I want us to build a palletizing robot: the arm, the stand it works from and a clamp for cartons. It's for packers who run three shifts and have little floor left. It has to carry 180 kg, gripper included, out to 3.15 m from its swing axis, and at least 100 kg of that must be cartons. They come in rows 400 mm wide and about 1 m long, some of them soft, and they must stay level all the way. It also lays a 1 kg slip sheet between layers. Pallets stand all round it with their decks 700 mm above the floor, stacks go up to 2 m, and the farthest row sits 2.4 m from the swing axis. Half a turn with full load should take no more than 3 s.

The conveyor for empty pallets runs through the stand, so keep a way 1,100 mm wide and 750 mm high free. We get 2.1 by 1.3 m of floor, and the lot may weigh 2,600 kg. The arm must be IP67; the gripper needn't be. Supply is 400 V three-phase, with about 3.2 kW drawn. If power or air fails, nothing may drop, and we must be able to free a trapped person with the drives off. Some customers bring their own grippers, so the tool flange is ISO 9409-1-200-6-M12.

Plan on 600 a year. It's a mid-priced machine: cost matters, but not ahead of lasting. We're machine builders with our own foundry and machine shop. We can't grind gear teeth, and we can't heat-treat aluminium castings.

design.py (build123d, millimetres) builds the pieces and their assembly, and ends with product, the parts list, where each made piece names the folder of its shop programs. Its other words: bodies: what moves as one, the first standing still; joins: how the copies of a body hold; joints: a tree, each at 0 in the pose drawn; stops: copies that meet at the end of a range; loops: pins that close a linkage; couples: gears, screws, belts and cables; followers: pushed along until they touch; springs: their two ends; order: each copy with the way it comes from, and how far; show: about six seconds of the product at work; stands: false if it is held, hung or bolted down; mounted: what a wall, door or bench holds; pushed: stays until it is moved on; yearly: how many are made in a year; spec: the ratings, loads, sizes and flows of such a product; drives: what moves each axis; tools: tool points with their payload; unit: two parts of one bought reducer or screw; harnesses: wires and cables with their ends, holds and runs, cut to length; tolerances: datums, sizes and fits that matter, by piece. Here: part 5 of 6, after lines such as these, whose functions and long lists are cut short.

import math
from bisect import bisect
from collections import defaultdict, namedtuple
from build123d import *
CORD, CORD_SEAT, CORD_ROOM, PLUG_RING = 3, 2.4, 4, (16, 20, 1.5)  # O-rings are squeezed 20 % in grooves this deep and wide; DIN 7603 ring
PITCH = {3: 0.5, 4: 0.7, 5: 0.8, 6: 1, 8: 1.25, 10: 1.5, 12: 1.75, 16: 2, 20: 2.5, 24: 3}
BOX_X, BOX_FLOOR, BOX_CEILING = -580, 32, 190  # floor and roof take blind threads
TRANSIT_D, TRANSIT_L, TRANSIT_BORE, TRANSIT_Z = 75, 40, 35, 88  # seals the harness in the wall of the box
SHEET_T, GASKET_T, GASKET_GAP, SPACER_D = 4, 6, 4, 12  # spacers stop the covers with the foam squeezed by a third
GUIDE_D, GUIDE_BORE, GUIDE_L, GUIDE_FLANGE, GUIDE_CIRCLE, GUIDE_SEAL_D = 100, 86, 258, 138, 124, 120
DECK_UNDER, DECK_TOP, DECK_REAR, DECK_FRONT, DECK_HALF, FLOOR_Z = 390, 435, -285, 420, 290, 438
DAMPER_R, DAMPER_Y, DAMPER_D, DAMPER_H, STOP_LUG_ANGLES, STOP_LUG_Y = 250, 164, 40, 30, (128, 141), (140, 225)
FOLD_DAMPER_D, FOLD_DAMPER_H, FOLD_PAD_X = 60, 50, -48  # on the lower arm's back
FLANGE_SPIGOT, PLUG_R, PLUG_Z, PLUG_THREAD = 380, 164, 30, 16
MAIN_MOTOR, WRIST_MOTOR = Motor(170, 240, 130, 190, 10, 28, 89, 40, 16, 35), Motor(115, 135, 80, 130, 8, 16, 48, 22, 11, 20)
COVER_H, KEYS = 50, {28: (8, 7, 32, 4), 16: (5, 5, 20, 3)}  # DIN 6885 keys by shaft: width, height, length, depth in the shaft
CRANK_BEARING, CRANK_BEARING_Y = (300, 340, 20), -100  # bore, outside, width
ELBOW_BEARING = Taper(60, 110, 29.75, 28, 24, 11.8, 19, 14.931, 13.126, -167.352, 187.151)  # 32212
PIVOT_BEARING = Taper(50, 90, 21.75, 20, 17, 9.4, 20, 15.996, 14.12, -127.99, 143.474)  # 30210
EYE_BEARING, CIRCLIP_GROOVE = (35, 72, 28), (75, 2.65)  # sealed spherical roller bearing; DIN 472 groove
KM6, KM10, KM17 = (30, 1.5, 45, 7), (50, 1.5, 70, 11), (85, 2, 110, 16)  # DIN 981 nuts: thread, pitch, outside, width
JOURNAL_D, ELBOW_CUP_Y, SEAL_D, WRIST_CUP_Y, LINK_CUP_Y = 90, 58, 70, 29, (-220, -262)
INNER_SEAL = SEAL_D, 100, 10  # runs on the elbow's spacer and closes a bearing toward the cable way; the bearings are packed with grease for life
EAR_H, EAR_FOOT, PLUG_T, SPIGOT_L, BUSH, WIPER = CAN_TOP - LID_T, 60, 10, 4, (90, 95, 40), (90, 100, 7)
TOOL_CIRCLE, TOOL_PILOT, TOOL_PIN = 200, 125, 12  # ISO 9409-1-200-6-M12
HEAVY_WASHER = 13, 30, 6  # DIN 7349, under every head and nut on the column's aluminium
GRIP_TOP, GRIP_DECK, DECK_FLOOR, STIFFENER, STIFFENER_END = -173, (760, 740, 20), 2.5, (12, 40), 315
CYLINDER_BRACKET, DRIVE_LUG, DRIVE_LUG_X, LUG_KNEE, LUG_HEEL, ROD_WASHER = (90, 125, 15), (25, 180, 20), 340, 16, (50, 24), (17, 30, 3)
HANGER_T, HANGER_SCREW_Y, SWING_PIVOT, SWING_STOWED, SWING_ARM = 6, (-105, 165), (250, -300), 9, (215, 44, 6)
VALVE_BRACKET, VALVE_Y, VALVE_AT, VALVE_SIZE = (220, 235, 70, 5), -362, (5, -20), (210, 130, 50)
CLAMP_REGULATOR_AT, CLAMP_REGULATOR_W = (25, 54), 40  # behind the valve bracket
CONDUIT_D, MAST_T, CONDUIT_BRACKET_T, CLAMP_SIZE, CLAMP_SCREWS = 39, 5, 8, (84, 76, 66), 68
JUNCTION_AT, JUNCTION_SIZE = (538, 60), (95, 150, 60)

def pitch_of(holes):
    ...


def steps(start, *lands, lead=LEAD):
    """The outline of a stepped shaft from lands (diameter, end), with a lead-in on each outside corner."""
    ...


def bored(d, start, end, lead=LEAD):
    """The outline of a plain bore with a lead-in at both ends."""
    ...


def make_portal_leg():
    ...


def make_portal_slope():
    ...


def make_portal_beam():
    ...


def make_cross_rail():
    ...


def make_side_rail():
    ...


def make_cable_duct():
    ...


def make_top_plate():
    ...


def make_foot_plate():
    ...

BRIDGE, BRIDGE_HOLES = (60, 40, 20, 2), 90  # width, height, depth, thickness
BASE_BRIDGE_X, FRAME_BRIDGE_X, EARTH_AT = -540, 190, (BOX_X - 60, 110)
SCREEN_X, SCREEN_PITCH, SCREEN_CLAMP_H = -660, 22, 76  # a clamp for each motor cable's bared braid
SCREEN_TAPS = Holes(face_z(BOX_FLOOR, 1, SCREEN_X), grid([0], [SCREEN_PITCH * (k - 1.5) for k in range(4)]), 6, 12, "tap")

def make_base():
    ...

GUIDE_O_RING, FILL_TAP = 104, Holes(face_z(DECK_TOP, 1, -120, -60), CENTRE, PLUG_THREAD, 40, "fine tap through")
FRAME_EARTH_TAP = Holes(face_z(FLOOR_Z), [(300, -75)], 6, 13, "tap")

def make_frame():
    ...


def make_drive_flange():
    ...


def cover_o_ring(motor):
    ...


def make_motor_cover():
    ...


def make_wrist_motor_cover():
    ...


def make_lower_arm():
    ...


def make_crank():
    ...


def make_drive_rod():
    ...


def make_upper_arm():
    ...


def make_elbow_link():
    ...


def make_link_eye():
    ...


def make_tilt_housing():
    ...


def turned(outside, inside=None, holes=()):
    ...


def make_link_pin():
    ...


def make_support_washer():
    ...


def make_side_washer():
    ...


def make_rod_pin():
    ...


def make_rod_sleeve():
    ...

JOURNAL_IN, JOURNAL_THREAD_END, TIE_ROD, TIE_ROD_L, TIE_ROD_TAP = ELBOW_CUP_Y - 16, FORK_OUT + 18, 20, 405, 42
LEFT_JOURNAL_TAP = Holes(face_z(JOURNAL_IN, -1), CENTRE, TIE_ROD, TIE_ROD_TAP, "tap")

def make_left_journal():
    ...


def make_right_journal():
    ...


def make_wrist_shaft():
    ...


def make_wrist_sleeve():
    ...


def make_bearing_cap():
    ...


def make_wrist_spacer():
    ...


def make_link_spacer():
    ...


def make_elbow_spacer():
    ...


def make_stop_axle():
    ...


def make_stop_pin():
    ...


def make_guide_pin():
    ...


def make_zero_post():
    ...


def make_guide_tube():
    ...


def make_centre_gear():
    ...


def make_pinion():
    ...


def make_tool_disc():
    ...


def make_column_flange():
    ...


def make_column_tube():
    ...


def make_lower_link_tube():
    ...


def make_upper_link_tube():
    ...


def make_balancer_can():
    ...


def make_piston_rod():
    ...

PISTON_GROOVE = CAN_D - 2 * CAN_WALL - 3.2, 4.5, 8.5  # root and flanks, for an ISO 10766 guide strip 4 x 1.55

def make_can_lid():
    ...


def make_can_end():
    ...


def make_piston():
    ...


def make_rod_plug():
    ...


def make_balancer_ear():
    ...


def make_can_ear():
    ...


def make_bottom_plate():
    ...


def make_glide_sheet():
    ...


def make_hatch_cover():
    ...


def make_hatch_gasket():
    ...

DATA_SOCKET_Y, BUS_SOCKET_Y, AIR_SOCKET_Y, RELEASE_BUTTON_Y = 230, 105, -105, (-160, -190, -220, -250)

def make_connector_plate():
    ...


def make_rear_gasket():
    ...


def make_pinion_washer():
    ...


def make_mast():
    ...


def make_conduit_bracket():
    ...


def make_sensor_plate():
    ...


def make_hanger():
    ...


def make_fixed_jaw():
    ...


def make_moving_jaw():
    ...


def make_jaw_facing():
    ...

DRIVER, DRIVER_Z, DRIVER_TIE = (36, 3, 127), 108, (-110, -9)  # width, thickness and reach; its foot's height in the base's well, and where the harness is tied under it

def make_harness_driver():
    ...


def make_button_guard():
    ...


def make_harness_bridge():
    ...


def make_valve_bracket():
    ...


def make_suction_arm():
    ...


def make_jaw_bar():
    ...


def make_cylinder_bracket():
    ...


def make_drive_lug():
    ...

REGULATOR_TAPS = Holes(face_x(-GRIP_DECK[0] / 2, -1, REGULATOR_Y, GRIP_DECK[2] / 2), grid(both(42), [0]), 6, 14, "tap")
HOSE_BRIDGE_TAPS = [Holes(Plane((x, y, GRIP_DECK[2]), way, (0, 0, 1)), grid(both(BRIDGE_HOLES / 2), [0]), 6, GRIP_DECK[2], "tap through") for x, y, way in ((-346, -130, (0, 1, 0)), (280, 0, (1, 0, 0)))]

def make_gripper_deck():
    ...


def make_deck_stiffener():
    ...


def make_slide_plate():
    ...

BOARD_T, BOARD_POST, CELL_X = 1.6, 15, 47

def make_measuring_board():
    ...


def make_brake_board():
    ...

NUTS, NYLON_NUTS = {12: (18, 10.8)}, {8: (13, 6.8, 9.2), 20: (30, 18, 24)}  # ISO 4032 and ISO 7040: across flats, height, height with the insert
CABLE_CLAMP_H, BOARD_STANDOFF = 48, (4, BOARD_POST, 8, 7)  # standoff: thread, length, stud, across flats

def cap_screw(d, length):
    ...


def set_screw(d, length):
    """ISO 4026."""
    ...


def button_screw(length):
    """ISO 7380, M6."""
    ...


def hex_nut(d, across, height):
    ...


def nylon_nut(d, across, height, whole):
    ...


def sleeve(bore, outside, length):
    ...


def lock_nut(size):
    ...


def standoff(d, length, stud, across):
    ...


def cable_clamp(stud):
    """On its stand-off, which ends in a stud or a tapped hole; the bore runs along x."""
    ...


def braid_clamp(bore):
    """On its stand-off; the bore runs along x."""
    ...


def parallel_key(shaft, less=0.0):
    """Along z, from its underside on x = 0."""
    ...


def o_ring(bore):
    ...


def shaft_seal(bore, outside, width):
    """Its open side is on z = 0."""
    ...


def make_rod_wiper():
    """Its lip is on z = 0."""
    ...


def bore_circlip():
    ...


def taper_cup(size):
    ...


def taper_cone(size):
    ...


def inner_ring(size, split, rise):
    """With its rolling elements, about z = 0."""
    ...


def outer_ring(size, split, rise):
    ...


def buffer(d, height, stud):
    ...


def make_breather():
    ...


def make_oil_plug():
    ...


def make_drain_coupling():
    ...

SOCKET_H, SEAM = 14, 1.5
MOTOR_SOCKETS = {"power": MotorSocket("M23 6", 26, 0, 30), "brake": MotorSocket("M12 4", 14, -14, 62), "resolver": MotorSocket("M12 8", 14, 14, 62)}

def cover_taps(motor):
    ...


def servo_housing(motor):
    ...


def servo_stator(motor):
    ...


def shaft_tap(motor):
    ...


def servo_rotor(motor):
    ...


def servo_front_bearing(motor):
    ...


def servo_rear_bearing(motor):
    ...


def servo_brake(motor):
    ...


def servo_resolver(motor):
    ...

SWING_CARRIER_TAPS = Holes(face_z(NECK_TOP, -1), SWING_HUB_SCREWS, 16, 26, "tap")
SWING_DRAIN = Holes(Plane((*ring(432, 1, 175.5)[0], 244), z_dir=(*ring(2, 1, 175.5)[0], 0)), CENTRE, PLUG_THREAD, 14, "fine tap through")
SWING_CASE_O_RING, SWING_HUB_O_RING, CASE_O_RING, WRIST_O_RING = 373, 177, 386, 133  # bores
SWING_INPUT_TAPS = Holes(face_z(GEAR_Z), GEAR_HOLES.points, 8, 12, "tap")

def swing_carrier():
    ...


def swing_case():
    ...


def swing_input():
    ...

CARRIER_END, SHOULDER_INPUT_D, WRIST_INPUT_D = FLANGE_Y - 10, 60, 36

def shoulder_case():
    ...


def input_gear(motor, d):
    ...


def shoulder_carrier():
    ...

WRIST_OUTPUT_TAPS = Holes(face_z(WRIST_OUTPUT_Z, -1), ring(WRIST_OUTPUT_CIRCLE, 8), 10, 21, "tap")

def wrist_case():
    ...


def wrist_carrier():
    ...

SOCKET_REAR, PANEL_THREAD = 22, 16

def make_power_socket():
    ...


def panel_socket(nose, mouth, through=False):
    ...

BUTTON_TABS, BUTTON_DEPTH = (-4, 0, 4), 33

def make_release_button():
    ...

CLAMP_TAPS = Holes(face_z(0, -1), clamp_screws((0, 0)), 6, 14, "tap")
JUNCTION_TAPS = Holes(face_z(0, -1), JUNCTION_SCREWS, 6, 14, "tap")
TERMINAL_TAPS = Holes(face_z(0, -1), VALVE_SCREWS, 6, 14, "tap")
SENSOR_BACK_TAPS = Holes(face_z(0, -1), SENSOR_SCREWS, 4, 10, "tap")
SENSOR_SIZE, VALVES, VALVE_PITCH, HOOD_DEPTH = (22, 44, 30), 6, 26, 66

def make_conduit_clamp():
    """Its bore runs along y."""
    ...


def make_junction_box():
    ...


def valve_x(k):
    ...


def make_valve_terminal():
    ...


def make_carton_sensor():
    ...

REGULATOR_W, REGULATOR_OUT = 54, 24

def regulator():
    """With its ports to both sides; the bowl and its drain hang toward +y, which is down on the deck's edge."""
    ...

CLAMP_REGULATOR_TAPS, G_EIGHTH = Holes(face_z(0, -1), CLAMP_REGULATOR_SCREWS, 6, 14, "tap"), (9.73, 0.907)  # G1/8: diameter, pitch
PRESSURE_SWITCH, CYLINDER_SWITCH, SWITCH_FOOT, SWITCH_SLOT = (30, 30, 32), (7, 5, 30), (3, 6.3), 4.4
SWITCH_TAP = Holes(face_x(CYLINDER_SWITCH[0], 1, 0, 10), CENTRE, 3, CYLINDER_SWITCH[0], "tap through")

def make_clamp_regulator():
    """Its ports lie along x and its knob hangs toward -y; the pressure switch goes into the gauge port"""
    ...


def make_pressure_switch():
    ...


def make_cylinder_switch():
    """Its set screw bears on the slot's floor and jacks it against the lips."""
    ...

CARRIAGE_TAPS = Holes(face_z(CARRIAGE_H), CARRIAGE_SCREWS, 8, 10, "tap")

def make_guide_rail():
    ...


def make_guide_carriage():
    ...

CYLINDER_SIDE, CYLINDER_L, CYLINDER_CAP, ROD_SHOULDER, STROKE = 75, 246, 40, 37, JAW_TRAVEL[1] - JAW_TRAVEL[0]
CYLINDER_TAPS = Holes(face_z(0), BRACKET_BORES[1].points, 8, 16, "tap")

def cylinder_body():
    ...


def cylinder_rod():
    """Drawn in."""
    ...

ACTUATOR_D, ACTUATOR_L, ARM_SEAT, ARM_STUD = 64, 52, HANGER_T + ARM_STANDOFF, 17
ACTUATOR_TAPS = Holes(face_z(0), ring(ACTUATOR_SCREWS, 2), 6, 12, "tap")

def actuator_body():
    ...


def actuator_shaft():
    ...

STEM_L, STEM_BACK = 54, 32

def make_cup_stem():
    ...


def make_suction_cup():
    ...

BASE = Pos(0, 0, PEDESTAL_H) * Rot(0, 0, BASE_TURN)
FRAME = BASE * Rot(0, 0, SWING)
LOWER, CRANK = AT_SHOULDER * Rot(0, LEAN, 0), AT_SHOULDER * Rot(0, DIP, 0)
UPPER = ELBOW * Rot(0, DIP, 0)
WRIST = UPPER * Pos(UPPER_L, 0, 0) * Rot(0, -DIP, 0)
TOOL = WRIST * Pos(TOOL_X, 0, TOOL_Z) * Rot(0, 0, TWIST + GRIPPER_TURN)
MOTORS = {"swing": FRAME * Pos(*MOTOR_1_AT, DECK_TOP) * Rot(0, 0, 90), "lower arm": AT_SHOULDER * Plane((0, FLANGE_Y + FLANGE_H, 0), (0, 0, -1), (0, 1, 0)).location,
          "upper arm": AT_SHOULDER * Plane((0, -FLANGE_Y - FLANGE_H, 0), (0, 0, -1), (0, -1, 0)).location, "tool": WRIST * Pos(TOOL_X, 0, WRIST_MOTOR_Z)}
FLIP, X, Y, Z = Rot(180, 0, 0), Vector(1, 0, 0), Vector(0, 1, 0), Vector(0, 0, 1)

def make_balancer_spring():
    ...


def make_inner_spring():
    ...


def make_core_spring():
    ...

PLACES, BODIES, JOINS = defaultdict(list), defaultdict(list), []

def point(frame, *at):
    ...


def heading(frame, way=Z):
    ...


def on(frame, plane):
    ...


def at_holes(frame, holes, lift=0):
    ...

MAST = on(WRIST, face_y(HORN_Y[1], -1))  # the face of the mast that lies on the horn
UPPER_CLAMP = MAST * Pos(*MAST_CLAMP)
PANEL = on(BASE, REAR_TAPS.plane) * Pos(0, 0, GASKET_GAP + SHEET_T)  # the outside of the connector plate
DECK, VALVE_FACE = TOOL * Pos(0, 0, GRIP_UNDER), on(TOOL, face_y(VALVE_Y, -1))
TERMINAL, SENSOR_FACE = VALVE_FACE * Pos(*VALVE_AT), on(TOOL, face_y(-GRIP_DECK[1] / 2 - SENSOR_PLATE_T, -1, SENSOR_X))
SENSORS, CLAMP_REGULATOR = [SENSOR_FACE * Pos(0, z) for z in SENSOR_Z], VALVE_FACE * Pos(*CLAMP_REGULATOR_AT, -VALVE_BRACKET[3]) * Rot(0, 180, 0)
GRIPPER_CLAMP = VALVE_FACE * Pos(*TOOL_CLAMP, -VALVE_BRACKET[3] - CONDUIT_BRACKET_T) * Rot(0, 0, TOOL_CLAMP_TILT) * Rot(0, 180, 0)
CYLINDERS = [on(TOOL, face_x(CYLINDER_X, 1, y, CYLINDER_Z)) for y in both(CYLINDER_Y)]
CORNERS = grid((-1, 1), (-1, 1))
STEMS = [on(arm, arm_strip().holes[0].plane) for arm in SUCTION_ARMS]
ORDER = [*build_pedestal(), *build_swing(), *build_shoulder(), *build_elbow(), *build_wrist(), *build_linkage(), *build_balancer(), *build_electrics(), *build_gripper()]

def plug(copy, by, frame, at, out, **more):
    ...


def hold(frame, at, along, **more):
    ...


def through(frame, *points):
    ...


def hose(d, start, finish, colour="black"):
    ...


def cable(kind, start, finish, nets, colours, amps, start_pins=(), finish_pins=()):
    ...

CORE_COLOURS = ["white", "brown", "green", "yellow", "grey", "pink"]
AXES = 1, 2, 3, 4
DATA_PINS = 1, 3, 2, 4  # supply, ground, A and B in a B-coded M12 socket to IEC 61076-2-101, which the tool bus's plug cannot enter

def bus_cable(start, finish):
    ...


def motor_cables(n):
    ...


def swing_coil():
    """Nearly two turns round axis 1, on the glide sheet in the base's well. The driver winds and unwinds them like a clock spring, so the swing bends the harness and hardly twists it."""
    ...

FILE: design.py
def arm_harness():
    bridge, junction = BRIDGE[1] + 19, MAST * Pos(*JUNCTION_AT)
    window = [(250, 12, 513), (286, 90, 511), (290, 245, 505)]
    bow, parting = [(292, 400, 502)], (298, 500, 535)
    ends = {"power": plug("Power socket-1", "ferrule", PANEL, (0, -8, -SOCKET_REAR), -Z, row=heading(PANEL, X), pitch=6),
            "bus": plug("Bus socket-1", "solder", PANEL, (BUS_SOCKET_Y, 0, -SOCKET_REAR), -Z, row=heading(PANEL, X), pitch=2.5),
            "earth": plug("Earth stud-1", "ring M6", FRAME, (*FRAME_EARTH_TAP.points[0], FLOOR_Z), Y, row=heading(FRAME)),
            "air": plug("Air union-1", "fitting", PANEL, (AIR_SOCKET_Y, 0, PLUG_RING[2] - SOCKET_REAR), -Z),
            "box": plug("Junction box-1", "M12 5", junction, (-18, -JUNCTION_SIZE[1] / 2, 28), -Y), "box air": plug("Junction box-1", "fitting", junction, (14, -JUNCTION_SIZE[1] / 2, 28), -Y)}
    for n, place in zip(AXES, MOTORS.values()):
        copy, motor = ("Wrist motor housing-1", WRIST_MOTOR) if n == 4 else (f"Motor housing-{n}", MAIN_MOTOR)
        ends |= {**{f"{name} {n}": plug(copy, socket.plug, place, (motor.side / 2 + SOCKET_H, socket.y, motor.length - socket.back), X) for name, socket in MOTOR_SOCKETS.items()},
                 f"p{n}": plug("Power socket-1", "ferrule", PANEL, (SCREEN_TAPS.points[n - 1][1], 8, -SOCKET_REAR), -Z, row=heading(PANEL, X), pitch=6),
                 f"r{n}": {"board": "Measuring board-1", "ref": f"J{n + 1}", "keyed": "axis number on plug and board"}, f"b{n}": {"board": "Brake board-1", "ref": f"J{n + 1}", "keyed": "axis number on plug and board"}}
    holds = {"resolvers": hold(BASE, (-610, 85, 105), Y), "brakes": hold(BASE, (-625, -105, 100), Y),
             "transit": hold(PLACES["Cable transit"][0], (0, 0, -TRANSIT_L / 2), -Z, by="Cable transit-1", after="Cable transit-1"),
             "base": hold(BASE, (BASE_BRIDGE_X, 0, BOX_FLOOR + bridge), X, tie="Harness bridge-2"), "deck": hold(FRAME, (FRAME_BRIDGE_X, 0, FLOOR_Z + bridge), X, tie="Harness bridge-1"),
             "driver": hold(FRAME, (*DRIVER_TIE, DRIVER_Z - 20), Y, tie="Harness driver-1"),
             "left": hold(FRAME, (290, 320, 505), Y), **{f"screen {n}": hold(place, (0, 0, SCREEN_CLAMP_H), X, by="Small screen clamp-1" if n == 4 else f"Screen clamp-{n}") for n, place in zip(AXES, at_holes(BASE, SCREEN_TAPS))},
             "m1": hold(FRAME, (15, 470, 610), (-1, -0.3, 0.3)), "m2": hold(FRAME, parting, (0, 1, 0.9)), "m3": hold(FRAME, (parting[0], -parting[1], parting[2]), (0, -1, 0.9)), "m4": hold(WRIST, (485, 80, -55), (0.1, -1, 0.1)),
             **{name: hold(place, (0, 0, CABLE_CLAMP_H), X, by=f"{clamp}-{k}")
                for clamp, names in (("Wall clamp", ("arm", "root")), ("Cable clamp", ("elbow", "nose", "wrist"))) for k, (name, place) in enumerate(zip(names, PLACES[clamp]), 1)}}
    tails = (160, 160, 180), (135, 150, 150), (135, 150, 150), (135, 160, 145)  # from where the sleeve ends to a motor's three plugs
    runs = [*([name, length, "base"] for name, length in (("power", 195), ("bus", 235), ("air", 235), ("resolvers", 130), ("brakes", 155))),
            *([f"p{n}", 67, f"screen {n}", length, "base"] for n, length in zip(AXES, (129, 124, 124, 129))), *([f"r{n}", length, "resolvers"] for n, length in zip(AXES, (105, 105, 115, 130))), *([f"b{n}", 115 + 10 * n, "brakes"] for n in AXES),
            *([f"m{n}", length, f"{name} {n}"] for n in AXES for name, length in zip(MOTOR_SOCKETS, tails[n - 1])),
            ["deck", 160, "earth"], ["base", 123, "transit", 1580, *swing_coil(), "driver"],
            {"via": ["driver", 745, *through(FRAME, (-85, 45, 94), (-35, 55, 122), (0, 25, 175), (8, 0, 420), (30, 0, 500), (110, 0, 525)), "deck"], "cover": "ties"},
            {"via": ["deck", 590, *through(FRAME, *((x, -y, z) for x, y, z in window + bow)), "m3"], "cover": "sleeve"},
            {"via": ["deck", 400, *through(FRAME, *window), "left"], "cover": "ties"}, {"via": ["left", 192, *through(FRAME, *bow), "m2"], "cover": "sleeve"},
            {"via": ["left", 385, *through(FRAME, (260, 415, 512), (160, 472, 555)), "m1"], "cover": "sleeve"},
            {"cover": "ties", "via": ["deck", 725, *through(FRAME, (310, 0, 530), (390, 5, 640), (400, 25, 800)), *through(LOWER, (95, 60, 170)), "root", 645, "arm"]},
            {"via": ["arm", 820, *through(LOWER, (28, 45, 1060), (15, 8, 1170)), *through(UPPER, (61, 0, 10), (130, 5, 120), (240, 12, 178)), "elbow"], "cover": "sleeve"},
            {"cover": "ties", "via": ["elbow", 845, *through(UPPER, (600, 10, 168), (860, 22, 124), (980, 62, 108)), "nose", 535, *through(UPPER, (1250, 140, 55)), *through(WRIST, (25, 158, -5), (130, 160, -65)), "wrist"]},
            {"via": ["wrist", 295, *through(WRIST, (390, 160, -85), (455, 135, -68)), "m4"], "cover": "sleeve"},
            *(["wrist", length, *through(WRIST, (400, 145, -112), (x - 15, 40, -132), (x, -75, -125), (x, -120, -75)), name] for name, x, length in (("box", 520, 555), ("box air", 552, 620)))]
    cables = [*(c for n in AXES for c in motor_cables(n)), bus_cable("bus", "box"), hose(10, "air", "box air", "blue")]
    return {"name": "Arm", "after": "@connector plate", "ends": ends, "holds": holds, "runs": runs, "cables": cables, "wires": [["PE", "power.1", "earth.1", "4 mm2 flex green-yellow"]]}


def base_leads():
    def contacts(x):
        return plug("Power socket-1", "ferrule", PANEL, (x, -8, -SOCKET_REAR), -Z, row=heading(PANEL, X), pitch=6)
    return [{"name": "Brake supply", "after": "@connector plate", "ends": {"socket": contacts(-36), "board": {"board": "Brake board-1", "ref": "J1"}},
             "runs": [{"via": ["socket", 235, *through(BASE, (-680, -70, 100), (-645, -170, 95)), "board"], "cover": "sleeve"}],
             "wires": [[net, f"socket.{k}", f"board.{k}", f"0.75 mm2 {colour}", 4] for k, (net, colour) in enumerate((("+24V", "red"), ("0V", "blue"), ("LIFT", "orange")), 1)]},
            {"name": "Data", "after": "@connector plate", "runs": [["socket", 120, "board"]], "cables": [cable("4x0.14 screened cable", "socket", "board", ("+24V", "GND", "A", "B"), CORE_COLOURS, 0.1, DATA_PINS)],
             "ends": {"socket": plug("Data socket-1", "solder", PANEL, (DATA_SOCKET_Y, 0, -SOCKET_REAR), -Z, row=heading(PANEL, X), pitch=2.5), "board": {"board": "Measuring board-1", "ref": "J1"}}},
            {"name": "Brake release", "after": "@connector plate", "holds": {"fork": hold(BASE, (-665, -262, 125), -X)},
             "ends": {"board": {"board": "Brake board-1", "ref": "J6"},
                      **{f"key{n}": plug(f"Release button-{n}", "solder", PANEL, (y - 2, 0, -BUTTON_DEPTH), -Z, row=heading(PANEL, X), pitch=4) for n, y in zip(AXES, RELEASE_BUTTON_Y)}},
             "runs": [{"via": ["board", 125, "fork"], "cover": "sleeve"}, *(["fork", length, f"key{n}"] for n, length in zip(AXES, (130, 100, 80, 65)))],
             "wires": [[net, f"board.{pin}", f"key{n}.{k}", f"0.5 mm2 {colour}", 1] for n in AXES for k, net, pin, colour in ((1, f"KEY{n}", n, CORE_COLOURS[n - 1]), (2, "V24", n + 4, "red"))]},
            {"name": "Earth", "after": "@connector plate", "runs": [["socket", 145, "stud"]], "wires": [["PE", "socket.1", "stud.1", "4 mm2 green-yellow"]],
             "ends": {"socket": contacts(45), "stud": plug("Earth stud-2", "ring M6", BASE, (*EARTH_AT, BOX_FLOOR), (-1, -1, 0), row=heading(BASE))}}]


def port(valve, row):
    return plug("Valve terminal-1", "fitting", TERMINAL, (valve_x(valve), 25 * row, VALVE_SIZE[2]), Z)

def tool_harnesses():
    junction, filter_place, bore = MAST * Pos(*JUNCTION_AT), on(DECK, REGULATOR_TAPS.plane), (0, 0, CLAMP_SIZE[2] / 2)
    loop = through(TOOL, (130, -245, 655), (220, -215, 705), (325, -190, 630), (375, -200, 450), (340, -260, 260), (230, -345, 135), (90, -385, 110))
    inlet, outlet = (plug("Filter regulator-1", "fitting", filter_place, (side * REGULATOR_W / 2, 0, REGULATOR_OUT), X * side) for side in (-1, 1))
    left = -VALVE_SIZE[0] / 2

    def regulated(side):
        return plug("Clamp regulator-1", "fitting", CLAMP_REGULATOR, (side * CLAMP_REGULATOR_W / 2, 0, CLAMP_REGULATOR_W / 2), X * side)
    return [{"name": "Tool", "cables": [bus_cable("box", "node"), hose(10, "box air", "filter", "blue")],
             "ends": {"box": plug("Junction box-1", "M12 5", junction, (-32, JUNCTION_SIZE[1] / 2, 30), Y), "box air": plug("Junction box-1", "fitting", junction, (-10, JUNCTION_SIZE[1] / 2, 30), Y),
                      "node": plug("Valve terminal-1", "M12 5", TERMINAL, (left + 22, -VALVE_SIZE[1] / 2, 18), -Y), "filter": inlet},
             "holds": {"mast": hold(UPPER_CLAMP, bore, Y, by="Conduit clamp-1"), "gripper": hold(GRIPPER_CLAMP, bore, Y, by="Conduit clamp-2")},
             "runs": [["box", 110, "mast"], ["box air", 155, "mast"],
                      {"via": ["mast", 1850, *loop, *through(TOOL, (-80, -390, 150), (-230, -375, 205), (-335, -340, 160)), "gripper"], "cover": "conduit 29"},  # slack for the whole turn of the tool
                      ["gripper", 370, *through(TOOL, (-275, -335, -90), (-200, -375, -138), (-125, -382, -165)), "node"],
                      ["gripper", 455, *through(TOOL, (-290, -312, -80), (-305, -250, -125), (-370, -170, -145), (-404, -90, -178)), "filter"]]},
            {"name": "Air feed", "ends": {"filter": outlet, "valves": plug("Valve terminal-1", "fitting", TERMINAL, (left, 5, 14), -X)}, "cables": [hose(10, "filter", "valves")],
             "runs": [["filter", 805, *through(TOOL, (-402, 85, -170), (-350, 125, -140), (-285, 70, -140), (-235, -220, -80), (-205, -335, -22)), "valves"]]},
            {"name": "Clamp feed", "cables": [hose(8, "valves", "regulator")], "runs": [["valves", 215, *through(TOOL, (-145, -362, 34), (-145, -315, 46), (-80, -318, 54)), "regulator"]],
             "ends": {"valves": plug("Valve terminal-1", "fitting", TERMINAL, (left, 50, 14), -X), "regulator": regulated(1)}},
            {"name": "Clamp air", "cables": [hose(8, "regulator", "valves")], "runs": [["regulator", 190, *through(TOOL, (105, -322, 54), (158, -320, 48), (155, -365, 36)), "valves"]],
             "ends": {"regulator": regulated(-1), "valves": plug("Valve terminal-1", "fitting", TERMINAL, (-left, 50, 14), X)}}]


def sensor_leads():
    """The controller lifts only when the clamp's pressure is reached and neither cylinder switch is on."""
    def lead(name, sensor, y, z, length=0, *way):
        node = plug("Valve terminal-1", "M8 3", TERMINAL, (-VALVE_SIZE[0] / 2, y, z), -X, keyed="input number on lead and terminal")
        return {"name": name, "ends": {"sensor": sensor, "node": node}, "runs": [["sensor", length, *through(TOOL, *way), "node"]],
                "cables": [{"kind": "M8 sensor cable", "d": 3 if sensor["by"] == "lead" else 4, "from": "sensor", "to": "node", "amps": 0.05}]}
    low, high = (plug(f"Carton sensor-{k}", "M8 3", place, (SENSOR_SIZE[0] / 2, 0, 18), X) for k, place in enumerate(SENSORS, 1))
    opened, shut = (plug(f"Cylinder switch-{k}", "lead", place, (CYLINDER_SWITCH[0], 0, -10), X) for k, place in enumerate(PLACES["Cylinder switch"], 1))
    pressure = plug("Pressure switch-1", "M8 3", PLACES["Pressure switch"][0], (PRESSURE_SWITCH[0] / 2, 0, 18), X)
    held = {"holds": {"barrel": hold(CYLINDERS[0], (CYLINDER_SIDE / 2, 0, -140), -Z, by="tape", on="Clamp cylinder-1")},
            "runs": [["sensor", 85, "barrel", 320, *through(TOOL, (-80, -268, -75), (-150, -315, -38), (-160, -358, -37)), "node"]]}
    return [lead("Sensor", low, -55, 38, 260, (-160, -402, -265), (-155, -412, -200), (-160, -405, -100)),
            lead("Upper sensor", high, -55, 16, 195, (-163, -388, -210), (-160, -382, -100)),
            lead("Jaw open", opened, -17, 16) | held,
            lead("Jaw shut", shut, -36, 16, 300, (-35, -252, -104), (-110, -275, -80), (-165, -325, -40), (-170, -365, -42)),
            lead("Clamp pressure", pressure, 28, 16, 235, (-80, -292, 35), (-150, -315, 12), (-158, -360, 8))]


def cylinder_hoses():
    ways = {(5, -1): [(120, -455, -42), (155, -420, -20), (160, -345, -15)], (5, 1): [(125, -452, 8), (140, -385, 8), (100, -320, -2), (-20, -310, -20)],
            (4, -1): [(100, -462, -45), (135, -410, -42), (138, -300, -42), (145, -100, -45), (155, 150, -40), (160, 275, -25)], (4, 1): [(110, -470, 10), (135, -400, 25), (135, -150, -20), (115, 150, -30), (-20, 285, -20)]}
    return [{"name": f"Cylinder hose {k}", "cables": [hose(6, "valve", "cylinder", "blue" if row > 0 else "black")], "runs": [["valve", (280, 425, 900, 1000)[k - 1], *through(TOOL, *way), "cylinder"]],
             "ends": {"valve": port(valve, row), "cylinder": plug(f"Clamp cylinder-{6 - valve}", "fitting", CYLINDERS[5 - valve], (0, CYLINDER_SIDE / 2, -20 if row < 0 else 20 - CYLINDER_L), Y)}}
            for k, ((valve, row), way) in enumerate(ways.items(), 1)]


def suction_hoses(k):
    (side, far), x = CORNERS[k], VALVE_AT[0] + valve_x(k)

    def corner(*points):
        return through(TOOL, *((side * x, far * y, z) for x, y, z in points))
    lane = -425 - 14 * (k % 2)
    deck = hold(on(DECK, HOSE_BRIDGE_TAPS[k // 2].plane), (0, 7 * side * far, BRIDGE[1] + 7), X, tie=f"Harness bridge-{3 + k // 2}")
    if side < 0:
        across = [540 + 35 * k, *through(TOOL, (x - 35, lane - 10, -148), (-170, lane + 30, -135), (-235, -310, -135), (-262, -200, -118))]
        along = [450, *through(TOOL, *([(-325, -30, -150), (-385, 20, -155)] if far < 0 else [(-390, -20, -150)]))]
    else:
        across = [730, *through(TOOL, (x + 35, lane - 10, -148), (135, lane + 15, -140), (145, -385, -85), (122, -310, -62), (145, -220, -100), (190, -60, -125))]
        along = [290]
    return {"name": f"Suction arm {k + 1}", "cables": [hose(6, "swing", "actuator"), hose(6, "vacuum", "cup")],
            "ends": {"swing": port(k, 1), "vacuum": port(k, -1), "cup": plug(f"Cup stem-{k + 1}", "fitting", STEMS[k], (0, 0, -STEM_BACK), -Z),
                     "actuator": plug(f"Swing actuator-{k + 1}", "fitting", TOOL, (side * (GRIP_DECK[0] - ACTUATOR_L) / 2, far * (SWING_PIVOT[0] - ACTUATOR_D / 2), SWING_PIVOT[1]), Y * -far, after=f"Swing actuator-{k + 1}")},
            "holds": {"pair": hold(TOOL, (x, -452, -95), Z), "deck": deck, "hanger": hold(TOOL, (side * (GRIP_DECK[0] / 2 + HANGER_T + 6), far * 140, -232), (0, far, -0.87), tie=f"Hanger-{k + 1}")},
            "runs": [["swing", 125, "pair"], ["vacuum", 75, "pair"], {"via": ["pair", *across, "deck", *along, *corner((412, 70, -178)), "hanger"], "cover": "ties"},
                     ["hanger", 195, *corner((405, 175, -285), (385, 165, -320), (358, 180, -306)), "actuator"], ["hanger", 365, *corner((400, 200, -305), (382, 270, -355), (379, 370, -328)), "cup"]]}


HARNESSES = [arm_harness(), *base_leads(), *tool_harnesses(), *sensor_leads(), *cylinder_hoses(), *(suction_hoses(k) for k in range(4))]


# ---- The list of pieces
def female(*holes):
    return [{"male": False, "d": h.d, "pitch": pitch_of(h), "from": point(h.plane.location, x, y, 0), "to": point(h.plane.location, x, y, -h.depth)} for h in holes for x, y in h.points]


def axial(d, pitch, start, end, male=True):
    return {"male": male, "d": d, "pitch": pitch, "from": [0, 0, start], "to": [0, 0, end]}


def made(material, finish, *names, **more):
    return {name: {"folder": name.lower().replace(" ", "_"), "material": material, "finish": finish, **more} for name in names}


def bought(name, material, finish, grams, threads=None, **more):
    return {"bought": name, "material": material, "finish": finish, "grams": grams, **({"threads": threads} if threads else {}), **more}


WHITE, GREY, BLACK, BRIGHT = "#e6e4df paint", "#8b8e92 paint", "black paint", "ground steel"
IRON, CAST_ALUMINIUM, STRUCTURAL, SHAFT_STEEL, SHEET_STEEL, ALUMINIUM, NBR = "ductile iron", "aluminium A356", "structural steel S355", "alloy steel 42CrMo4", "mild steel S235", "aluminium 6061-T6", "rubber NBR"
SHEET_ALUMINIUM = "aluminium 5052-H32"
SWING_REDUCER = "hollow cycloidal reducer, ratio 35, 3100 N m, with main bearings and seal"
SHOULDER_REDUCER = "cycloidal reducer, ratio 200, 4900 N m, with main bearings, seal and input gear"
WRIST_REDUCER = "cycloidal reducer, ratio 81, 410 N m, with main bearings, seal and input gear"  # packed with grease; the others run in oil
CLAMP_CYLINDER, SWING_ACTUATOR = "pneumatic cylinder ISO 15552, 63 x 125, with magnet piston and throttled push-in ports, 1680 N pull at 6 bar", "pneumatic vane actuator 90 degrees, spring return, 5 N m at 6 bar"


def motor_pieces(name, motor, rating, brake, grams):
    parts = (("housing", "aluminium", WHITE, female(cover_taps(motor))), ("stator", "electrical steel and copper", "copper", None), ("rotor", "steel", BRIGHT, female(shaft_tap(motor))),
             ("front bearing", "bearing steel 100Cr6", BRIGHT, None), ("rear bearing", "bearing steel 100Cr6", BRIGHT, None), ("brake", "steel", "blackened steel", None), ("resolver", "steel", "zinc steel", None))
    width, height, length, _ = KEYS[motor.shaft]
    return {**{f"{name} {part}": bought(f"AC servo motor 400 V {rating}, 4500 rpm, with resolver and 24 V spring brake of {brake} N m", material, finish, g, threads) for (part, material, finish, threads), g in zip(parts, grams)},
            f"{name} key": bought(f"motor shaft key {width} x {height} x {length} to DIN 6885", "steel C45", BRIGHT, round(width * height * length * 0.0074)),
            f"{name} O-ring": {"bought": f"ORING {motor.spigot - 5}x{CORD}"}, f"{name} cover O-ring": {"bought": f"ORING {cover_o_ring(motor)}x{CORD}"}}


def bearing_pieces(rating, **grams):
    return {name: bought(rating, "bearing steel 100Cr6", BRIGHT, g) for name, g in grams.items()}


PIECES = {
    **made(STRUCTURAL, GREY, "Portal leg", "Portal slope", "Portal beam", "Cross rail", "Side rail", "Cable duct", "Top plate", "Foot plate"),
    **made(IRON, WHITE, "Base", "Frame", "Drive flange", "Lower arm", "Crank", "Drive rod", "Upper arm"),
    **made(CAST_ALUMINIUM, WHITE, "Motor cover", "Wrist motor cover", "Elbow link", "Tilt housing"),  # the shop has no T6 treatment for castings, so the link pins are only lightly pressed
    **made("cast steel", WHITE, "Link eye"),
    **made(STRUCTURAL, WHITE, "Lower link tube", "Upper link tube", "Balancer can", "Can lid", "Can end", "Balancer ear", "Rod plug", "Zero post", "Support washer"),
    **made(STRUCTURAL, "steel", "Piston"),
    **made("stainless steel 304", "stainless steel", "Piston rod"),
    **made("spring steel", BLACK, "Balancer spring", "Inner spring"),  # neighbours are of opposite hands; closed and ground ends
    **made(SHAFT_STEEL, WHITE, "Stop pin", "Link pin", "Rod pin", "Right journal"),
    **made(SHAFT_STEEL, WHITE, "Left journal", threads=female(LEFT_JOURNAL_TAP)),
    **made(SHAFT_STEEL, "steel", "Rod sleeve", "Wrist shaft", "Wrist sleeve"),
    **made(SHAFT_STEEL, "steel", "Centre gear", "Pinion"),  # the shop grinds no flanks, so the gears stay quenched and tempered as sold and are hobbed last, to ISO 1328 grade 6
    **made("steel C45", "blackened steel", "Tool disc", "Guide pin", "Stop axle"),
    **made(ALUMINIUM, WHITE, "Bearing cap", "Fixed jaw"),
    **made(SHEET_STEEL, WHITE, "Bottom plate", "Hatch cover", "Connector plate", "Button guard"),
    **made(SHEET_STEEL, "zinc steel", "Harness bridge", "Pinion washer"),
    **made(SHEET_ALUMINIUM, "aluminium", "Suction arm"),
    **made(STRUCTURAL, BLACK, "Mast", "Sensor plate"),
    **made(SHEET_ALUMINIUM, BLACK, "Conduit bracket", "Valve bracket"),
    **made("foam", "black rubber", "Hatch gasket", "Rear gasket"),  # closed-cell CR
    **made("rubber NR", "#8a6248 rubber", "Jaw facing"),
    **made(ALUMINIUM, "aluminium", "Guide tube", "Column flange", "Column tube", "Gripper deck", "Deck stiffener", "Slide plate", "Jaw bar", "Moving jaw", "Cylinder bracket", "Drive lug", "Hanger"),
    **made("FR4", "green", "Measuring board", "Brake board"),
    **made("spring steel", BLACK, "Core spring"),
    **made(STRUCTURAL, WHITE, "Can ear", "Side washer"),
    **made(SHAFT_STEEL, "steel", "Elbow spacer", "Wrist spacer", "Link spacer"),
    **made("acetal (POM)", "white plastic", "Glide sheet"),
    **made(SHEET_STEEL, "zinc steel", "Harness driver"),
    **motor_pieces("Motor", MAIN_MOTOR, "5.5 kW, 28 N m and 20 A at standstill, 70 N m peak", 55, (5200, 11500, 7400, 300, 120, 3600, 300)),
    **motor_pieces("Wrist motor", WRIST_MOTOR, "1.5 kW, 6 N m and 4.5 A at standstill, 15 N m peak", 9, (1500, 2300, 1500, 110, 70, 800, 200)),
    "Swing reducer case": bought(SWING_REDUCER, "steel", WHITE, 38000, female(SWING_DRAIN)),
    "Swing reducer carrier": bought(SWING_REDUCER, "steel", WHITE, 52000, female(SWING_CARRIER_TAPS)),
    "Swing reducer input": bought(SWING_REDUCER, "steel", BRIGHT, 4500, female(SWING_INPUT_TAPS)),
    "Shoulder reducer case": bought(SHOULDER_REDUCER, "steel", WHITE, 24000),
    "Shoulder reducer carrier": bought(SHOULDER_REDUCER, "steel", BRIGHT, 44000),
    "Shoulder reducer input": bought(SHOULDER_REDUCER, "steel", BRIGHT, 1100),
    "Wrist reducer case": bought(WRIST_REDUCER, "steel", "blackened steel", 1900),
    "Wrist reducer carrier": bought(WRIST_REDUCER, "steel", BRIGHT, 3800, female(WRIST_OUTPUT_TAPS)),
    "Wrist reducer input": bought(WRIST_REDUCER, "steel", BRIGHT, 280),
    **bearing_pieces("taper roller bearing 32212, 60 x 110 x 29.75", **{"Elbow bearing cup": 380, "Elbow bearing cone": 770}),
    **bearing_pieces("taper roller bearing 30210, 50 x 90 x 21.75", **{"Pivot bearing cup": 180, "Pivot bearing cone": 360}),
    **bearing_pieces("sealed spherical roller bearing 35 x 72 x 28", **{"Eye bearing outer ring": 230, "Eye bearing inner ring": 290}),
    **bearing_pieces("sealed four-point contact bearing 300 x 340 x 20", **{"Crank bearing outer ring": 970, "Crank bearing inner ring": 1190}),
    "Circlip": bought("bore circlip DIN 472 72 x 2.5, groove 75 x 2.65", "spring steel", "blackened spring steel", 20, flexible=True),
    "Elbow seal": bought("rotary shaft seal 90 x 110 x 12, type A, nbr", NBR, "black rubber", 83),
    "Inner elbow seal": bought("rotary shaft seal 70 x 100 x 10, type A, nbr", NBR, "black rubber", 85),
    "Pivot seal": bought("rotary shaft seal 70 x 90 x 10, type A, nbr", NBR, "black rubber", 55),
    "Guide seal": bought("rotary shaft seal 100 x 120 x 12, type A, nbr", NBR, "black rubber", 91),
    **{f"{name} O-ring": {"bought": f"ORING {bore}x{CORD}"}
       for name, bore in (("Reducer", CASE_O_RING), ("Swing case", SWING_CASE_O_RING), ("Swing hub", SWING_HUB_O_RING), ("Guide", GUIDE_O_RING), ("Wrist", WRIST_O_RING))},
    "Plug ring": bought("flat sealing ring DIN 7603 16 x 20 x 1.5, copper, for M16", "copper", "copper", 1.5),
    "Guide strip": bought("piston guide band ISO 10766 4 x 1.55, bronze-filled, cut to length", "PTFE", "brown plastic", 11, flexible=True),
    "Cable transit": bought("split round cable transit 75 mm, IP67, with an insert for each cable", "rubber EPDM", "black rubber", 450),
    "Cover spacer": bought("aluminium round spacer M6 x 4, plain, outside 12", "aluminium", "aluminium", 1),
    "Release button": bought("sealed momentary push switch M16x1, 24 V 3 A, IP67", "stainless steel 304", "stainless steel", 16, [axial(PANEL_THREAD, 1, 0, -15)]),  # one piece with its key
    "Button nut": bought("hex nut M16x1, 18 across flats, 3 high", "brass", "nickel", 2.4, [axial(PANEL_THREAD, 1, 0, 3, False)]),
    **{f"{name} {size}": bought(f"slotted lock nut DIN 981 {size}, M{nut[0]}x{nut[1]}, fitted with thread lock", "steel", WHITE, grams, [axial(*nut[:2], 0, nut[3], False)])
       for name, size, nut, grams in (("Lock nut", "KM6", KM6, 43), ("Lock nut", "KM10", KM10, 148), ("Ring nut", "KM17", KM17, 450))},
    **{name: {"bought": name.replace("Screw", "ISO4762").split(",")[0]} for name in PLACES if name.startswith("Screw")},
    **{f"Screw {size}": {"bought": f"ISO4762 {size}", "finish": WHITE} for size in ("M5x45", "M10x30", "M12x60")},  # painted with the arm
    "Screw M24x80": bought("socket cap screw M24 x 80, class 10.9", "steel", "blackened steel", 420, [axial(24, 3, -20, -80)]),
    **{name: {"bought": name.replace("Button screw", "ISO7380").split(",")[0]} for name in PLACES if name.startswith("Button screw")},
    "Earth stud": bought("earth stud M6 x 12 with serrated lock washer face", "steel", "zinc steel", 4, [axial(6, PITCH[6], 0, -12)]),
    **{f"Nut M{d}": {"bought": f"ISO4032 M{d}"} for d in NUTS},
    **{f"Nylon nut M{d}": {"bought": f"ISO7040 M{d}"} for d in NYLON_NUTS},
    **{f"Washer M{d}": {"bought": f"ISO7089 M{d}"} for d in (12, 16, 20, 24)},
    "Heavy washer": bought("heavy plain washer DIN 7349, 13 x 30 x 6, 200 HV", "steel", "zinc steel", 27),
    "Rod nut, thread lock": {"bought": "ISO4035 M16x1.5"},
    "Tie rod, thread lock": {"bought": f"ROD M{TIE_ROD}x{TIE_ROD_L} class 8.8"},
    "Tool pin": {"bought": f"ISO2338 {TOOL_PIN}x30"},
    "Panel nut": bought("hex lock nut M16x1.5, 19 across flats, 2.8 high", "brass", "nickel", 3, [axial(PANEL_THREAD, 1.5, 0, 2.8, False)]),
    "Board post": bought("nickel-plated hexagon spacer M4 x 15 with 8 mm stud", "brass", "nickel", 5, [axial(4, PITCH[4], 0, -8), axial(4, PITCH[4], BOARD_POST, BOARD_POST - 8, False)]),
    "Cable clamp": bought("rubber-lined two-part cable clamp 20 mm on an M6 stand-off", "steel", "zinc steel", 60, [axial(6, PITCH[6], 0, -10)]),
    "Wall clamp": bought("rubber-lined two-part cable clamp 20 mm on a stand-off tapped M6", "steel", "zinc steel", 75, [axial(6, PITCH[6], 0, 10, False)]),
    **{name: bought(f"sprung two-part cable screen clamp {d} mm on an M6 stand-off, tinned", "steel", "zinc steel", 60, [axial(6, PITCH[6], 0, -10)]) for name, d in (("Screen clamp", 12), ("Small screen clamp", 8))},
    "Damper": bought("polyurethane stop buffer 40 x 30, 92 Shore A, stud M8 x 12", "rubber PU", "black rubber", 70, [axial(8, PITCH[8], 0, -12)]),
    "Fold damper": bought("polyurethane stop buffer 60 x 50, 92 Shore A, stud M10 x 15", "rubber PU", "black rubber", 220, [axial(10, PITCH[10], 0, -15)]),
    "Oil plug": bought("screw plug DIN908 M16x1.5, steel, hexagon socket 8", SHEET_STEEL, WHITE, 22, [axial(PLUG_THREAD, 1.5, 0, -12)]),
    "Drain coupling": bought("oil drain coupling M16x1.5 with cap", "steel", "black plastic", 110, [axial(PLUG_THREAD, 1.5, 0, -12)]),
    "Rod bush": bought("wrapped composite bush 90 x 95 x 40", "bronze", "bronze", 225),
    "Rod wiper": bought("metal-cased rod wiper seal 90 x 100 x 7, nbr", NBR, "black rubber", 30),
    "Breather": bought("membrane breather plug M16x1.5, IP67", "stainless steel 304", "stainless steel", 28, [axial(PLUG_THREAD, 1.5, 0, -10)]),
    "Power socket": bought("heavy-duty bulkhead socket 24B, modular, 16 screw contacts 690 V 40 A, 6 of 16 A and earth", "aluminium", "grey paint", 330),
    "Data socket": bought("M12 panel socket, B-coded, 4 solder cups, 60 V 4 A", "brass", "nickel", 25, [axial(PANEL_THREAD, 1.5, 0, -12)]),
    "Bus socket": bought("M12 panel socket, A-coded, 5 solder cups, 60 V 4 A", "brass", "nickel", 25, [axial(PANEL_THREAD, 1.5, 0, -12)]),
    "Air union": bought("push-in bulkhead union for 10 mm hose, M16x1.5", "brass", "nickel", 35, [axial(PANEL_THREAD, 1.5, 0, -12)]),
    "Conduit clamp": bought("clamp for corrugated conduit, size 29, with M6 brass inserts", "PA6", "black plastic", 160, female(CLAMP_TAPS)),
    "Junction box": bought("junction box IP67 with two M12 sockets and a 10 mm air union", "aluminium", "#b9bcbd paint", 750, female(JUNCTION_TAPS)),
    "Valve terminal": bought("fieldbus valve terminal 24 V, two bistable 5/2 valves with hand overrides and pilot check valves, each with a sunk vent button, in a pressure zone of their own, four 3/2 valves, four vacuum ejectors, five sensor inputs", "aluminium", "#30343a plastic", 2100, female(TERMINAL_TAPS)),
    "Carton sensor": bought("photoelectric sensor 24 V, M8 socket", "ABS", "black plastic", 40, female(SENSOR_BACK_TAPS)),
    "Filter regulator": bought("filter regulator G3/8 with gauge and bracket, 10 bar", "aluminium", "#c4c8cb paint", 620),
    "Clamp regulator": bought("relieving pressure regulator 0.5 to 7 bar with locking knob, push-in ports for 8 mm hose", "aluminium", "#c4c8cb paint", 170,
                              [*female(CLAMP_REGULATOR_TAPS), axial(*G_EIGHTH, CLAMP_REGULATOR_W, CLAMP_REGULATOR_W - 9, False)]),
    "Pressure switch": bought("electronic pressure switch with display, 0 to 10 bar, 24 V, G1/8, M8 socket", "ABS", "black plastic", 45, [axial(*G_EIGHTH, 0, -7)]),
    "Cylinder switch": bought("magnetic cylinder sensor 24 V for a T-slot, with lead", "PA6", "black plastic", 8, female(SWITCH_TAP)),
    "Set screw M3x6": {"bought": "ISO4026 M3x6"},
    "Guide rail": bought("linear guide rail, size 25, 360 long", "steel", BRIGHT, 1160),
    "Guide carriage": bought("flanged ball carriage for a linear guide, size 25", "steel", "blackened steel", 590, female(CARRIAGE_TAPS)),
    "Clamp cylinder": bought(CLAMP_CYLINDER, "aluminium", "anodised aluminium", 1630, female(CYLINDER_TAPS)),
    "Clamp cylinder rod": bought(CLAMP_CYLINDER, "chromed steel C45", "chrome", 670, [axial(16, 1.5, ROD_SHOULDER, ROD_SHOULDER + 32)]),
    "Swing actuator": bought(SWING_ACTUATOR, "aluminium", "anodised aluminium", 380, female(ACTUATOR_TAPS)),
    "Swing actuator shaft": bought(SWING_ACTUATOR, "steel", BRIGHT, 120, [axial(8, 1.25, ARM_SEAT + SWING_ARM[2] - 0.5, ARM_SEAT + ARM_STUD)]),
    "Cup stem": bought("suction cup holder M12, G1/8, with push-in port for 6 mm hose", "brass", "nickel", 70, [axial(12, 1.75, 0, -18), axial(*G_EIGHTH, STEM_L, STEM_L - 9, False)]),
    "Suction cup": bought("blue bellows cup for card, 40 mm, G1/8", "silicone", "#27407a rubber", 22, [axial(*G_EIGHTH, 0, 7.5)]),
}

if __name__ == "__main__":
    portal_beam = make_portal_beam()
    portal_slope = make_portal_slope()
    portal_leg = make_portal_leg()
    foot_plate = make_foot_plate()
    cross_rail = make_cross_rail()
    side_rail = make_side_rail()
    cable_duct = make_cable_duct()
    top_plate = make_top_plate()
    guide_pin = make_guide_pin()
    swing_reducer_case = swing_case()
    swing_reducer_carrier = swing_carrier()
    swing_reducer_input = swing_input()
    centre_gear = make_centre_gear()
    screw_m8x25_thread_lock = cap_screw(8, 25)
    swing_case_o_ring = o_ring(SWING_CASE_O_RING)
    swing_hub_o_ring = o_ring(SWING_HUB_O_RING)
    plug_ring = sleeve(PLUG_RING[0] + 0.2, *PLUG_RING[1:])
    oil_plug = make_oil_plug()
    base = make_base()
    guide_seal = shaft_seal(GUIDE_D, GUIDE_SEAL_D, 12)
    zero_post = make_zero_post()
    stop_pin = make_stop_pin()
    stop_axle = make_stop_axle()
    frame = make_frame()
    screw_m12x60 = cap_screw(12, 60)
    screw_m16x70 = cap_screw(16, 70)
    motor_housing = servo_housing(MAIN_MOTOR)
    motor_stator = servo_stator(MAIN_MOTOR)
    motor_front_bearing = servo_front_bearing(MAIN_MOTOR)
    motor_rear_bearing = servo_rear_bearing(MAIN_MOTOR)
    motor_brake = servo_brake(MAIN_MOTOR)
    motor_resolver = servo_resolver(MAIN_MOTOR)
    motor_rotor = servo_rotor(MAIN_MOTOR)
    motor_key = parallel_key(MAIN_MOTOR.shaft)
    motor_o_ring = o_ring(MAIN_MOTOR.spigot - 5)
    motor_cover_o_ring = o_ring(cover_o_ring(MAIN_MOTOR))
    motor_cover = make_motor_cover()
    screw_m5x45 = cap_screw(5, 45)
    pinion = make_pinion()
    pinion_washer = make_pinion_washer()
    screw_m8x20_thread_lock = cap_screw(8, 20)
    washer_m24 = sleeve(25, 44, 4)
    screw_m24x80 = cap_screw(24, 80)
    guide_o_ring = o_ring(GUIDE_O_RING)
    guide_tube = make_guide_tube()
    harness_driver = make_harness_driver()
    button_screw_m6x12_thread_lock = button_screw(12)
    screw_m6x20 = cap_screw(6, 20)
    screw_m10x30 = cap_screw(10, 30)
    harness_bridge = make_harness_bridge()
    button_screw_m6x16 = button_screw(16)
    earth_stud = button_screw(12)
    damper = buffer(DAMPER_D, DAMPER_H, 8)
    link_pin = make_link_pin()
    washer_m12 = sleeve(13, 24, 2.5)
    screw_m12x40_thread_lock = cap_screw(12, 40)
    lower_arm = make_lower_arm()
    wall_clamp = cable_clamp(False)
    button_screw_m6x20 = button_screw(20)
    fold_damper = buffer(FOLD_DAMPER_D, FOLD_DAMPER_H, 10)
    crank_bearing_outer_ring = outer_ring(CRANK_BEARING, 320, 3)
    crank_bearing_inner_ring = inner_ring(CRANK_BEARING, 320, 3)
    crank = make_crank()
    drive_rod = make_drive_rod()
    eye_bearing_outer_ring = outer_ring(EYE_BEARING, 52, 5)
    eye_bearing_inner_ring = inner_ring(EYE_BEARING, 52, 5)
    circlip = bore_circlip()
    side_washer = make_side_washer()
    rod_pin = make_rod_pin()
    rod_sleeve = make_rod_sleeve()
    lock_nut_km6 = lock_nut(KM6)
    shoulder_reducer_case = shoulder_case()
    shoulder_reducer_carrier = shoulder_carrier()
    shoulder_reducer_input = input_gear(MAIN_MOTOR, SHOULDER_INPUT_D)
    screw_m16x140_thread_lock = cap_screw(16, 140)
    reducer_o_ring = o_ring(CASE_O_RING)
    drive_flange = make_drive_flange()
    drain_coupling = make_drain_coupling()
    upper_arm = make_upper_arm()
    cable_clamp = cable_clamp(True)
    inner_elbow_seal = shaft_seal(*INNER_SEAL)
    elbow_bearing_cup = taper_cup(ELBOW_BEARING)
    elbow_bearing_cone = taper_cone(ELBOW_BEARING)
    elbow_seal = shaft_seal(JOURNAL_D, ELBOW_BEARING.outer, 12)
    pivot_bearing_cup = taper_cup(PIVOT_BEARING)
    pivot_bearing_cone = taper_cone(PIVOT_BEARING)
    pivot_seal = shaft_seal(SEAL_D, PIVOT_BEARING.outer, 10)
    wrist_spacer = make_wrist_spacer()
    left_journal = make_left_journal()
    right_journal = make_right_journal()
    ring_nut_km17 = lock_nut(KM17)
    tie_rod_thread_lock = turned(steps(-TIE_ROD_L, (TIE_ROD, 0)))
    elbow_spacer = make_elbow_spacer()
    washer_m20 = sleeve(21, 37, 3)
    nylon_nut_m20 = nylon_nut(20, *NYLON_NUTS[20])
    wrist_reducer_case = wrist_case()
    wrist_reducer_carrier = wrist_carrier()
    wrist_reducer_input = input_gear(WRIST_MOTOR, WRIST_INPUT_D)
    wrist_o_ring = o_ring(WRIST_O_RING)
    tilt_housing = make_tilt_housing()
    screw_m8x30 = cap_screw(8, 30)
    tool_disc = make_tool_disc()
    screw_m10x30_thread_lock = cap_screw(10, 30)
    tool_pin = turned(steps(0, (TOOL_PIN, 30)))
    wrist_motor_housing = servo_housing(WRIST_MOTOR)
    wrist_motor_stator = servo_stator(WRIST_MOTOR)
    wrist_motor_front_bearing = servo_front_bearing(WRIST_MOTOR)
    wrist_motor_rear_bearing = servo_rear_bearing(WRIST_MOTOR)
    wrist_motor_brake = servo_brake(WRIST_MOTOR)
    wrist_motor_resolver = servo_resolver(WRIST_MOTOR)
    wrist_motor_rotor = servo_rotor(WRIST_MOTOR)
    wrist_motor_key = parallel_key(WRIST_MOTOR.shaft)
    wrist_motor_o_ring = o_ring(WRIST_MOTOR.spigot - 5)
    wrist_motor_cover_o_ring = o_ring(cover_o_ring(WRIST_MOTOR))
    wrist_motor_cover = make_wrist_motor_cover()
    screw_m8x25 = cap_screw(8, 25)
    mast = make_mast()
    screw_m8x20 = cap_screw(8, 20)
    conduit_clamp = make_conduit_clamp()
    junction_box = make_junction_box()
    wrist_shaft = make_wrist_shaft()
    screw_m6x25_thread_lock = cap_screw(6, 25)
    wrist_sleeve = make_wrist_sleeve()
    lock_nut_km10 = lock_nut(KM10)
    bearing_cap = make_bearing_cap()
    elbow_link = make_elbow_link()
    link_spacer = make_link_spacer()
    screw_m12x80_thread_lock = cap_screw(12, 80)
    upper_link_tube = make_upper_link_tube()
    link_eye = make_link_eye()
    support_washer = make_support_washer()
    lower_link_tube = make_lower_link_tube()
    balancer_can = make_balancer_can()
    can_lid = make_can_lid()
    can_ear = make_can_ear()
    balancer_ear = make_balancer_ear()
    piston_rod = make_piston_rod()
    piston = make_piston()
    guide_strip = sleeve(PISTON_GROOVE[0], PISTON_GROOVE[0] + 3.1, 3.9)
    balancer_spring = make_balancer_spring()
    inner_spring = make_inner_spring()
    core_spring = make_core_spring()
    can_end = make_can_end()
    rod_bush = sleeve(*BUSH)
    rod_wiper = make_rod_wiper()
    breather = make_breather()
    rod_plug = make_rod_plug()
    connector_plate = make_connector_plate()
    power_socket = make_power_socket()
    screw_m4x8 = cap_screw(4, 8)
    data_socket = panel_socket(12, 9)
    bus_socket = panel_socket(12, 9)
    air_union = panel_socket(17, 10, True)
    panel_nut = hex_nut(PANEL_THREAD, 19, 2.8)
    release_button = make_release_button()
    button_nut = hex_nut(PANEL_THREAD, 18, 3)
    board_post = standoff(*BOARD_STANDOFF)
    measuring_board = make_measuring_board()
    brake_board = make_brake_board()
    button_screw_m6x12 = button_screw(12)
    rear_gasket = make_rear_gasket()
    screen_clamp = braid_clamp(12)
    small_screen_clamp = braid_clamp(8.6)
    cover_spacer = sleeve(6.4, SPACER_D, GASKET_GAP)
    button_guard = make_button_guard()
    cable_transit = turned(steps(-TRANSIT_L, (TRANSIT_D + 2, 0), (TRANSIT_D + 12, 4)), bored(TRANSIT_BORE, -TRANSIT_L, 4))
    hatch_gasket = make_hatch_gasket()
    hatch_cover = make_hatch_cover()
    bottom_plate = make_bottom_plate()
    glide_sheet = make_glide_sheet()
    gripper_deck = make_gripper_deck()
    deck_stiffener = make_deck_stiffener()
    screw_m6x35 = cap_screw(6, 35)

    guide_rail = make_guide_rail()
    screw_m6x45 = cap_screw(6, 45)
    guide_carriage = make_guide_carriage()
    slide_plate = make_slide_plate()
    jaw_bar = make_jaw_bar()
    drive_lug = make_drive_lug()
    valve_bracket = make_valve_bracket()
    cylinder_bracket = make_cylinder_bracket()
    screw_m8x35 = cap_screw(8, 35)
    valve_terminal = make_valve_terminal()
    clamp_regulator = make_clamp_regulator()
    pressure_switch = make_pressure_switch()
    conduit_bracket = make_conduit_bracket()
    button_screw_m6x25 = button_screw(25)
    clamp_cylinder = cylinder_body()
    clamp_cylinder_rod = cylinder_rod()
    cylinder_switch = make_cylinder_switch()
    set_screw_m3x6 = set_screw(3, 6)
    washer_m16 = sleeve(*ROD_WASHER)
    rod_nut_thread_lock = hex_nut(16, 24, 8)
    moving_jaw = make_moving_jaw()
    button_screw_m6x20_thread_lock = button_screw(20)
    jaw_facing = make_jaw_facing()
    screw_m10x35_thread_lock = cap_screw(10, 35)
    fixed_jaw = make_fixed_jaw()
    sensor_plate = make_sensor_plate()
    carton_sensor = make_carton_sensor()
    screw_m4x12 = cap_screw(4, 12)
    filter_regulator = regulator()
    hanger = make_hanger()
    swing_actuator = actuator_body()
    swing_actuator_shaft = actuator_shaft()
    suction_arm = make_suction_arm()
    nylon_nut_m8 = nylon_nut(8, *NYLON_NUTS[8])
    cup_stem = make_cup_stem()
    nut_m12 = hex_nut(12, *NUTS[12])
    suction_cup = make_suction_cup()
    column_tube = make_column_tube()
    column_flange = make_column_flange()
    heavy_washer = sleeve(*HEAVY_WASHER)
    screw_m12x35_thread_lock = cap_screw(12, 35)
    screw_m12x60_thread_lock = cap_screw(12, 60)
    assembly = Compound(children=[
        *[place * portal_beam for place in PLACES["Portal beam"]],  # Portal beam
        *[place * portal_slope for place in PLACES["Portal slope"]],  # Portal slope
        *[place * portal_leg for place in PLACES["Portal leg"]],  # Portal leg
        *[place * foot_plate for place in PLACES["Foot plate"]],  # Foot plate
        *[place * cross_rail for place in PLACES["Cross rail"]],  # Cross rail
        *[place * side_rail for place in PLACES["Side rail"]],  # Side rail
        *[place * cable_duct for place in PLACES["Cable duct"]],  # Cable duct
        *[place * top_plate for place in PLACES["Top plate"]],  # Top plate
        *[place * guide_pin for place in PLACES["Guide pin"]],  # Guide pin
        *[place * swing_reducer_case for place in PLACES["Swing reducer case"]],  # Swing reducer case
        *[place * swing_reducer_carrier for place in PLACES["Swing reducer carrier"]],  # Swing reducer carrier
        *[place * swing_reducer_input for place in PLACES["Swing reducer input"]],  # Swing reducer input
        *[place * centre_gear for place in PLACES["Centre gear"]],  # Centre gear
        *[place * screw_m8x25_thread_lock for place in PLACES["Screw M8x25, thread lock"]],  # Screw M8x25, thread lock
        *[place * swing_case_o_ring for place in PLACES["Swing case O-ring"]],  # Swing case O-ring
        *[place * swing_hub_o_ring for place in PLACES["Swing hub O-ring"]],  # Swing hub O-ring
        *[place * plug_ring for place in PLACES["Plug ring"]],  # Plug ring
        *[place * oil_plug for place in PLACES["Oil plug"]],  # Oil plug
        *[place * base for place in PLACES["Base"]],  # Base
        *[place * guide_seal for place in PLACES["Guide seal"]],  # Guide seal
        *[place * zero_post for place in PLACES["Zero post"]],  # Zero post
        *[place * stop_pin for place in PLACES["Stop pin"]],  # Stop pin
        *[place * stop_axle for place in PLACES["Stop axle"]],  # Stop axle
        *[place * frame for place in PLACES["Frame"]],  # Frame
        *[place * screw_m12x60 for place in PLACES["Screw M12x60"]],  # Screw M12x60
        *[place * screw_m16x70 for place in PLACES["Screw M16x70"]],  # Screw M16x70
        *[place * motor_housing for place in PLACES["Motor housing"]],  # Motor housing
        *[place * motor_stator for place in PLACES["Motor stator"]],  # Motor stator
        *[place * motor_front_bearing for place in PLACES["Motor front bearing"]],  # Motor front bearing
        *[place * motor_rear_bearing for place in PLACES["Motor rear bearing"]],  # Motor rear bearing
        *[place * motor_brake for place in PLACES["Motor brake"]],  # Motor brake
        *[place * motor_resolver for place in PLACES["Motor resolver"]],  # Motor resolver
        *[place * motor_rotor for place in PLACES["Motor rotor"]],  # Motor rotor
        *[place * motor_key for place in PLACES["Motor key"]],  # Motor key
        *[place * motor_o_ring for place in PLACES["Motor O-ring"]],  # Motor O-ring
        *[place * motor_cover_o_ring for place in PLACES["Motor cover O-ring"]],  # Motor cover O-ring
        *[place * motor_cover for place in PLACES["Motor cover"]],  # Motor cover
        *[place * screw_m5x45 for place in PLACES["Screw M5x45"]],  # Screw M5x45
        *[place * pinion for place in PLACES["Pinion"]],  # Pinion
        *[place * pinion_washer for place in PLACES["Pinion washer"]],  # Pinion washer
        *[place * screw_m8x20_thread_lock for place in PLACES["Screw M8x20, thread lock"]],  # Screw M8x20, thread lock
        *[place * washer_m24 for place in PLACES["Washer M24"]],  # Washer M24
        *[place * screw_m24x80 for place in PLACES["Screw M24x80"]],  # Screw M24x80
        *[place * guide_o_ring for place in PLACES["Guide O-ring"]],  # Guide O-ring
        *[place * guide_tube for place in PLACES["Guide tube"]],  # Guide tube
        *[place * harness_driver for place in PLACES["Harness driver"]],  # Harness driver
        *[place * button_screw_m6x12_thread_lock for place in PLACES["Button screw M6x12, thread lock"]],  # Button screw M6x12, thread lock
        *[place * screw_m6x20 for place in PLACES["Screw M6x20"]],  # Screw M6x20
        *[place * screw_m10x30 for place in PLACES["Screw M10x30"]],  # Screw M10x30
        *[place * harness_bridge for place in PLACES["Harness bridge"]],  # Harness bridge
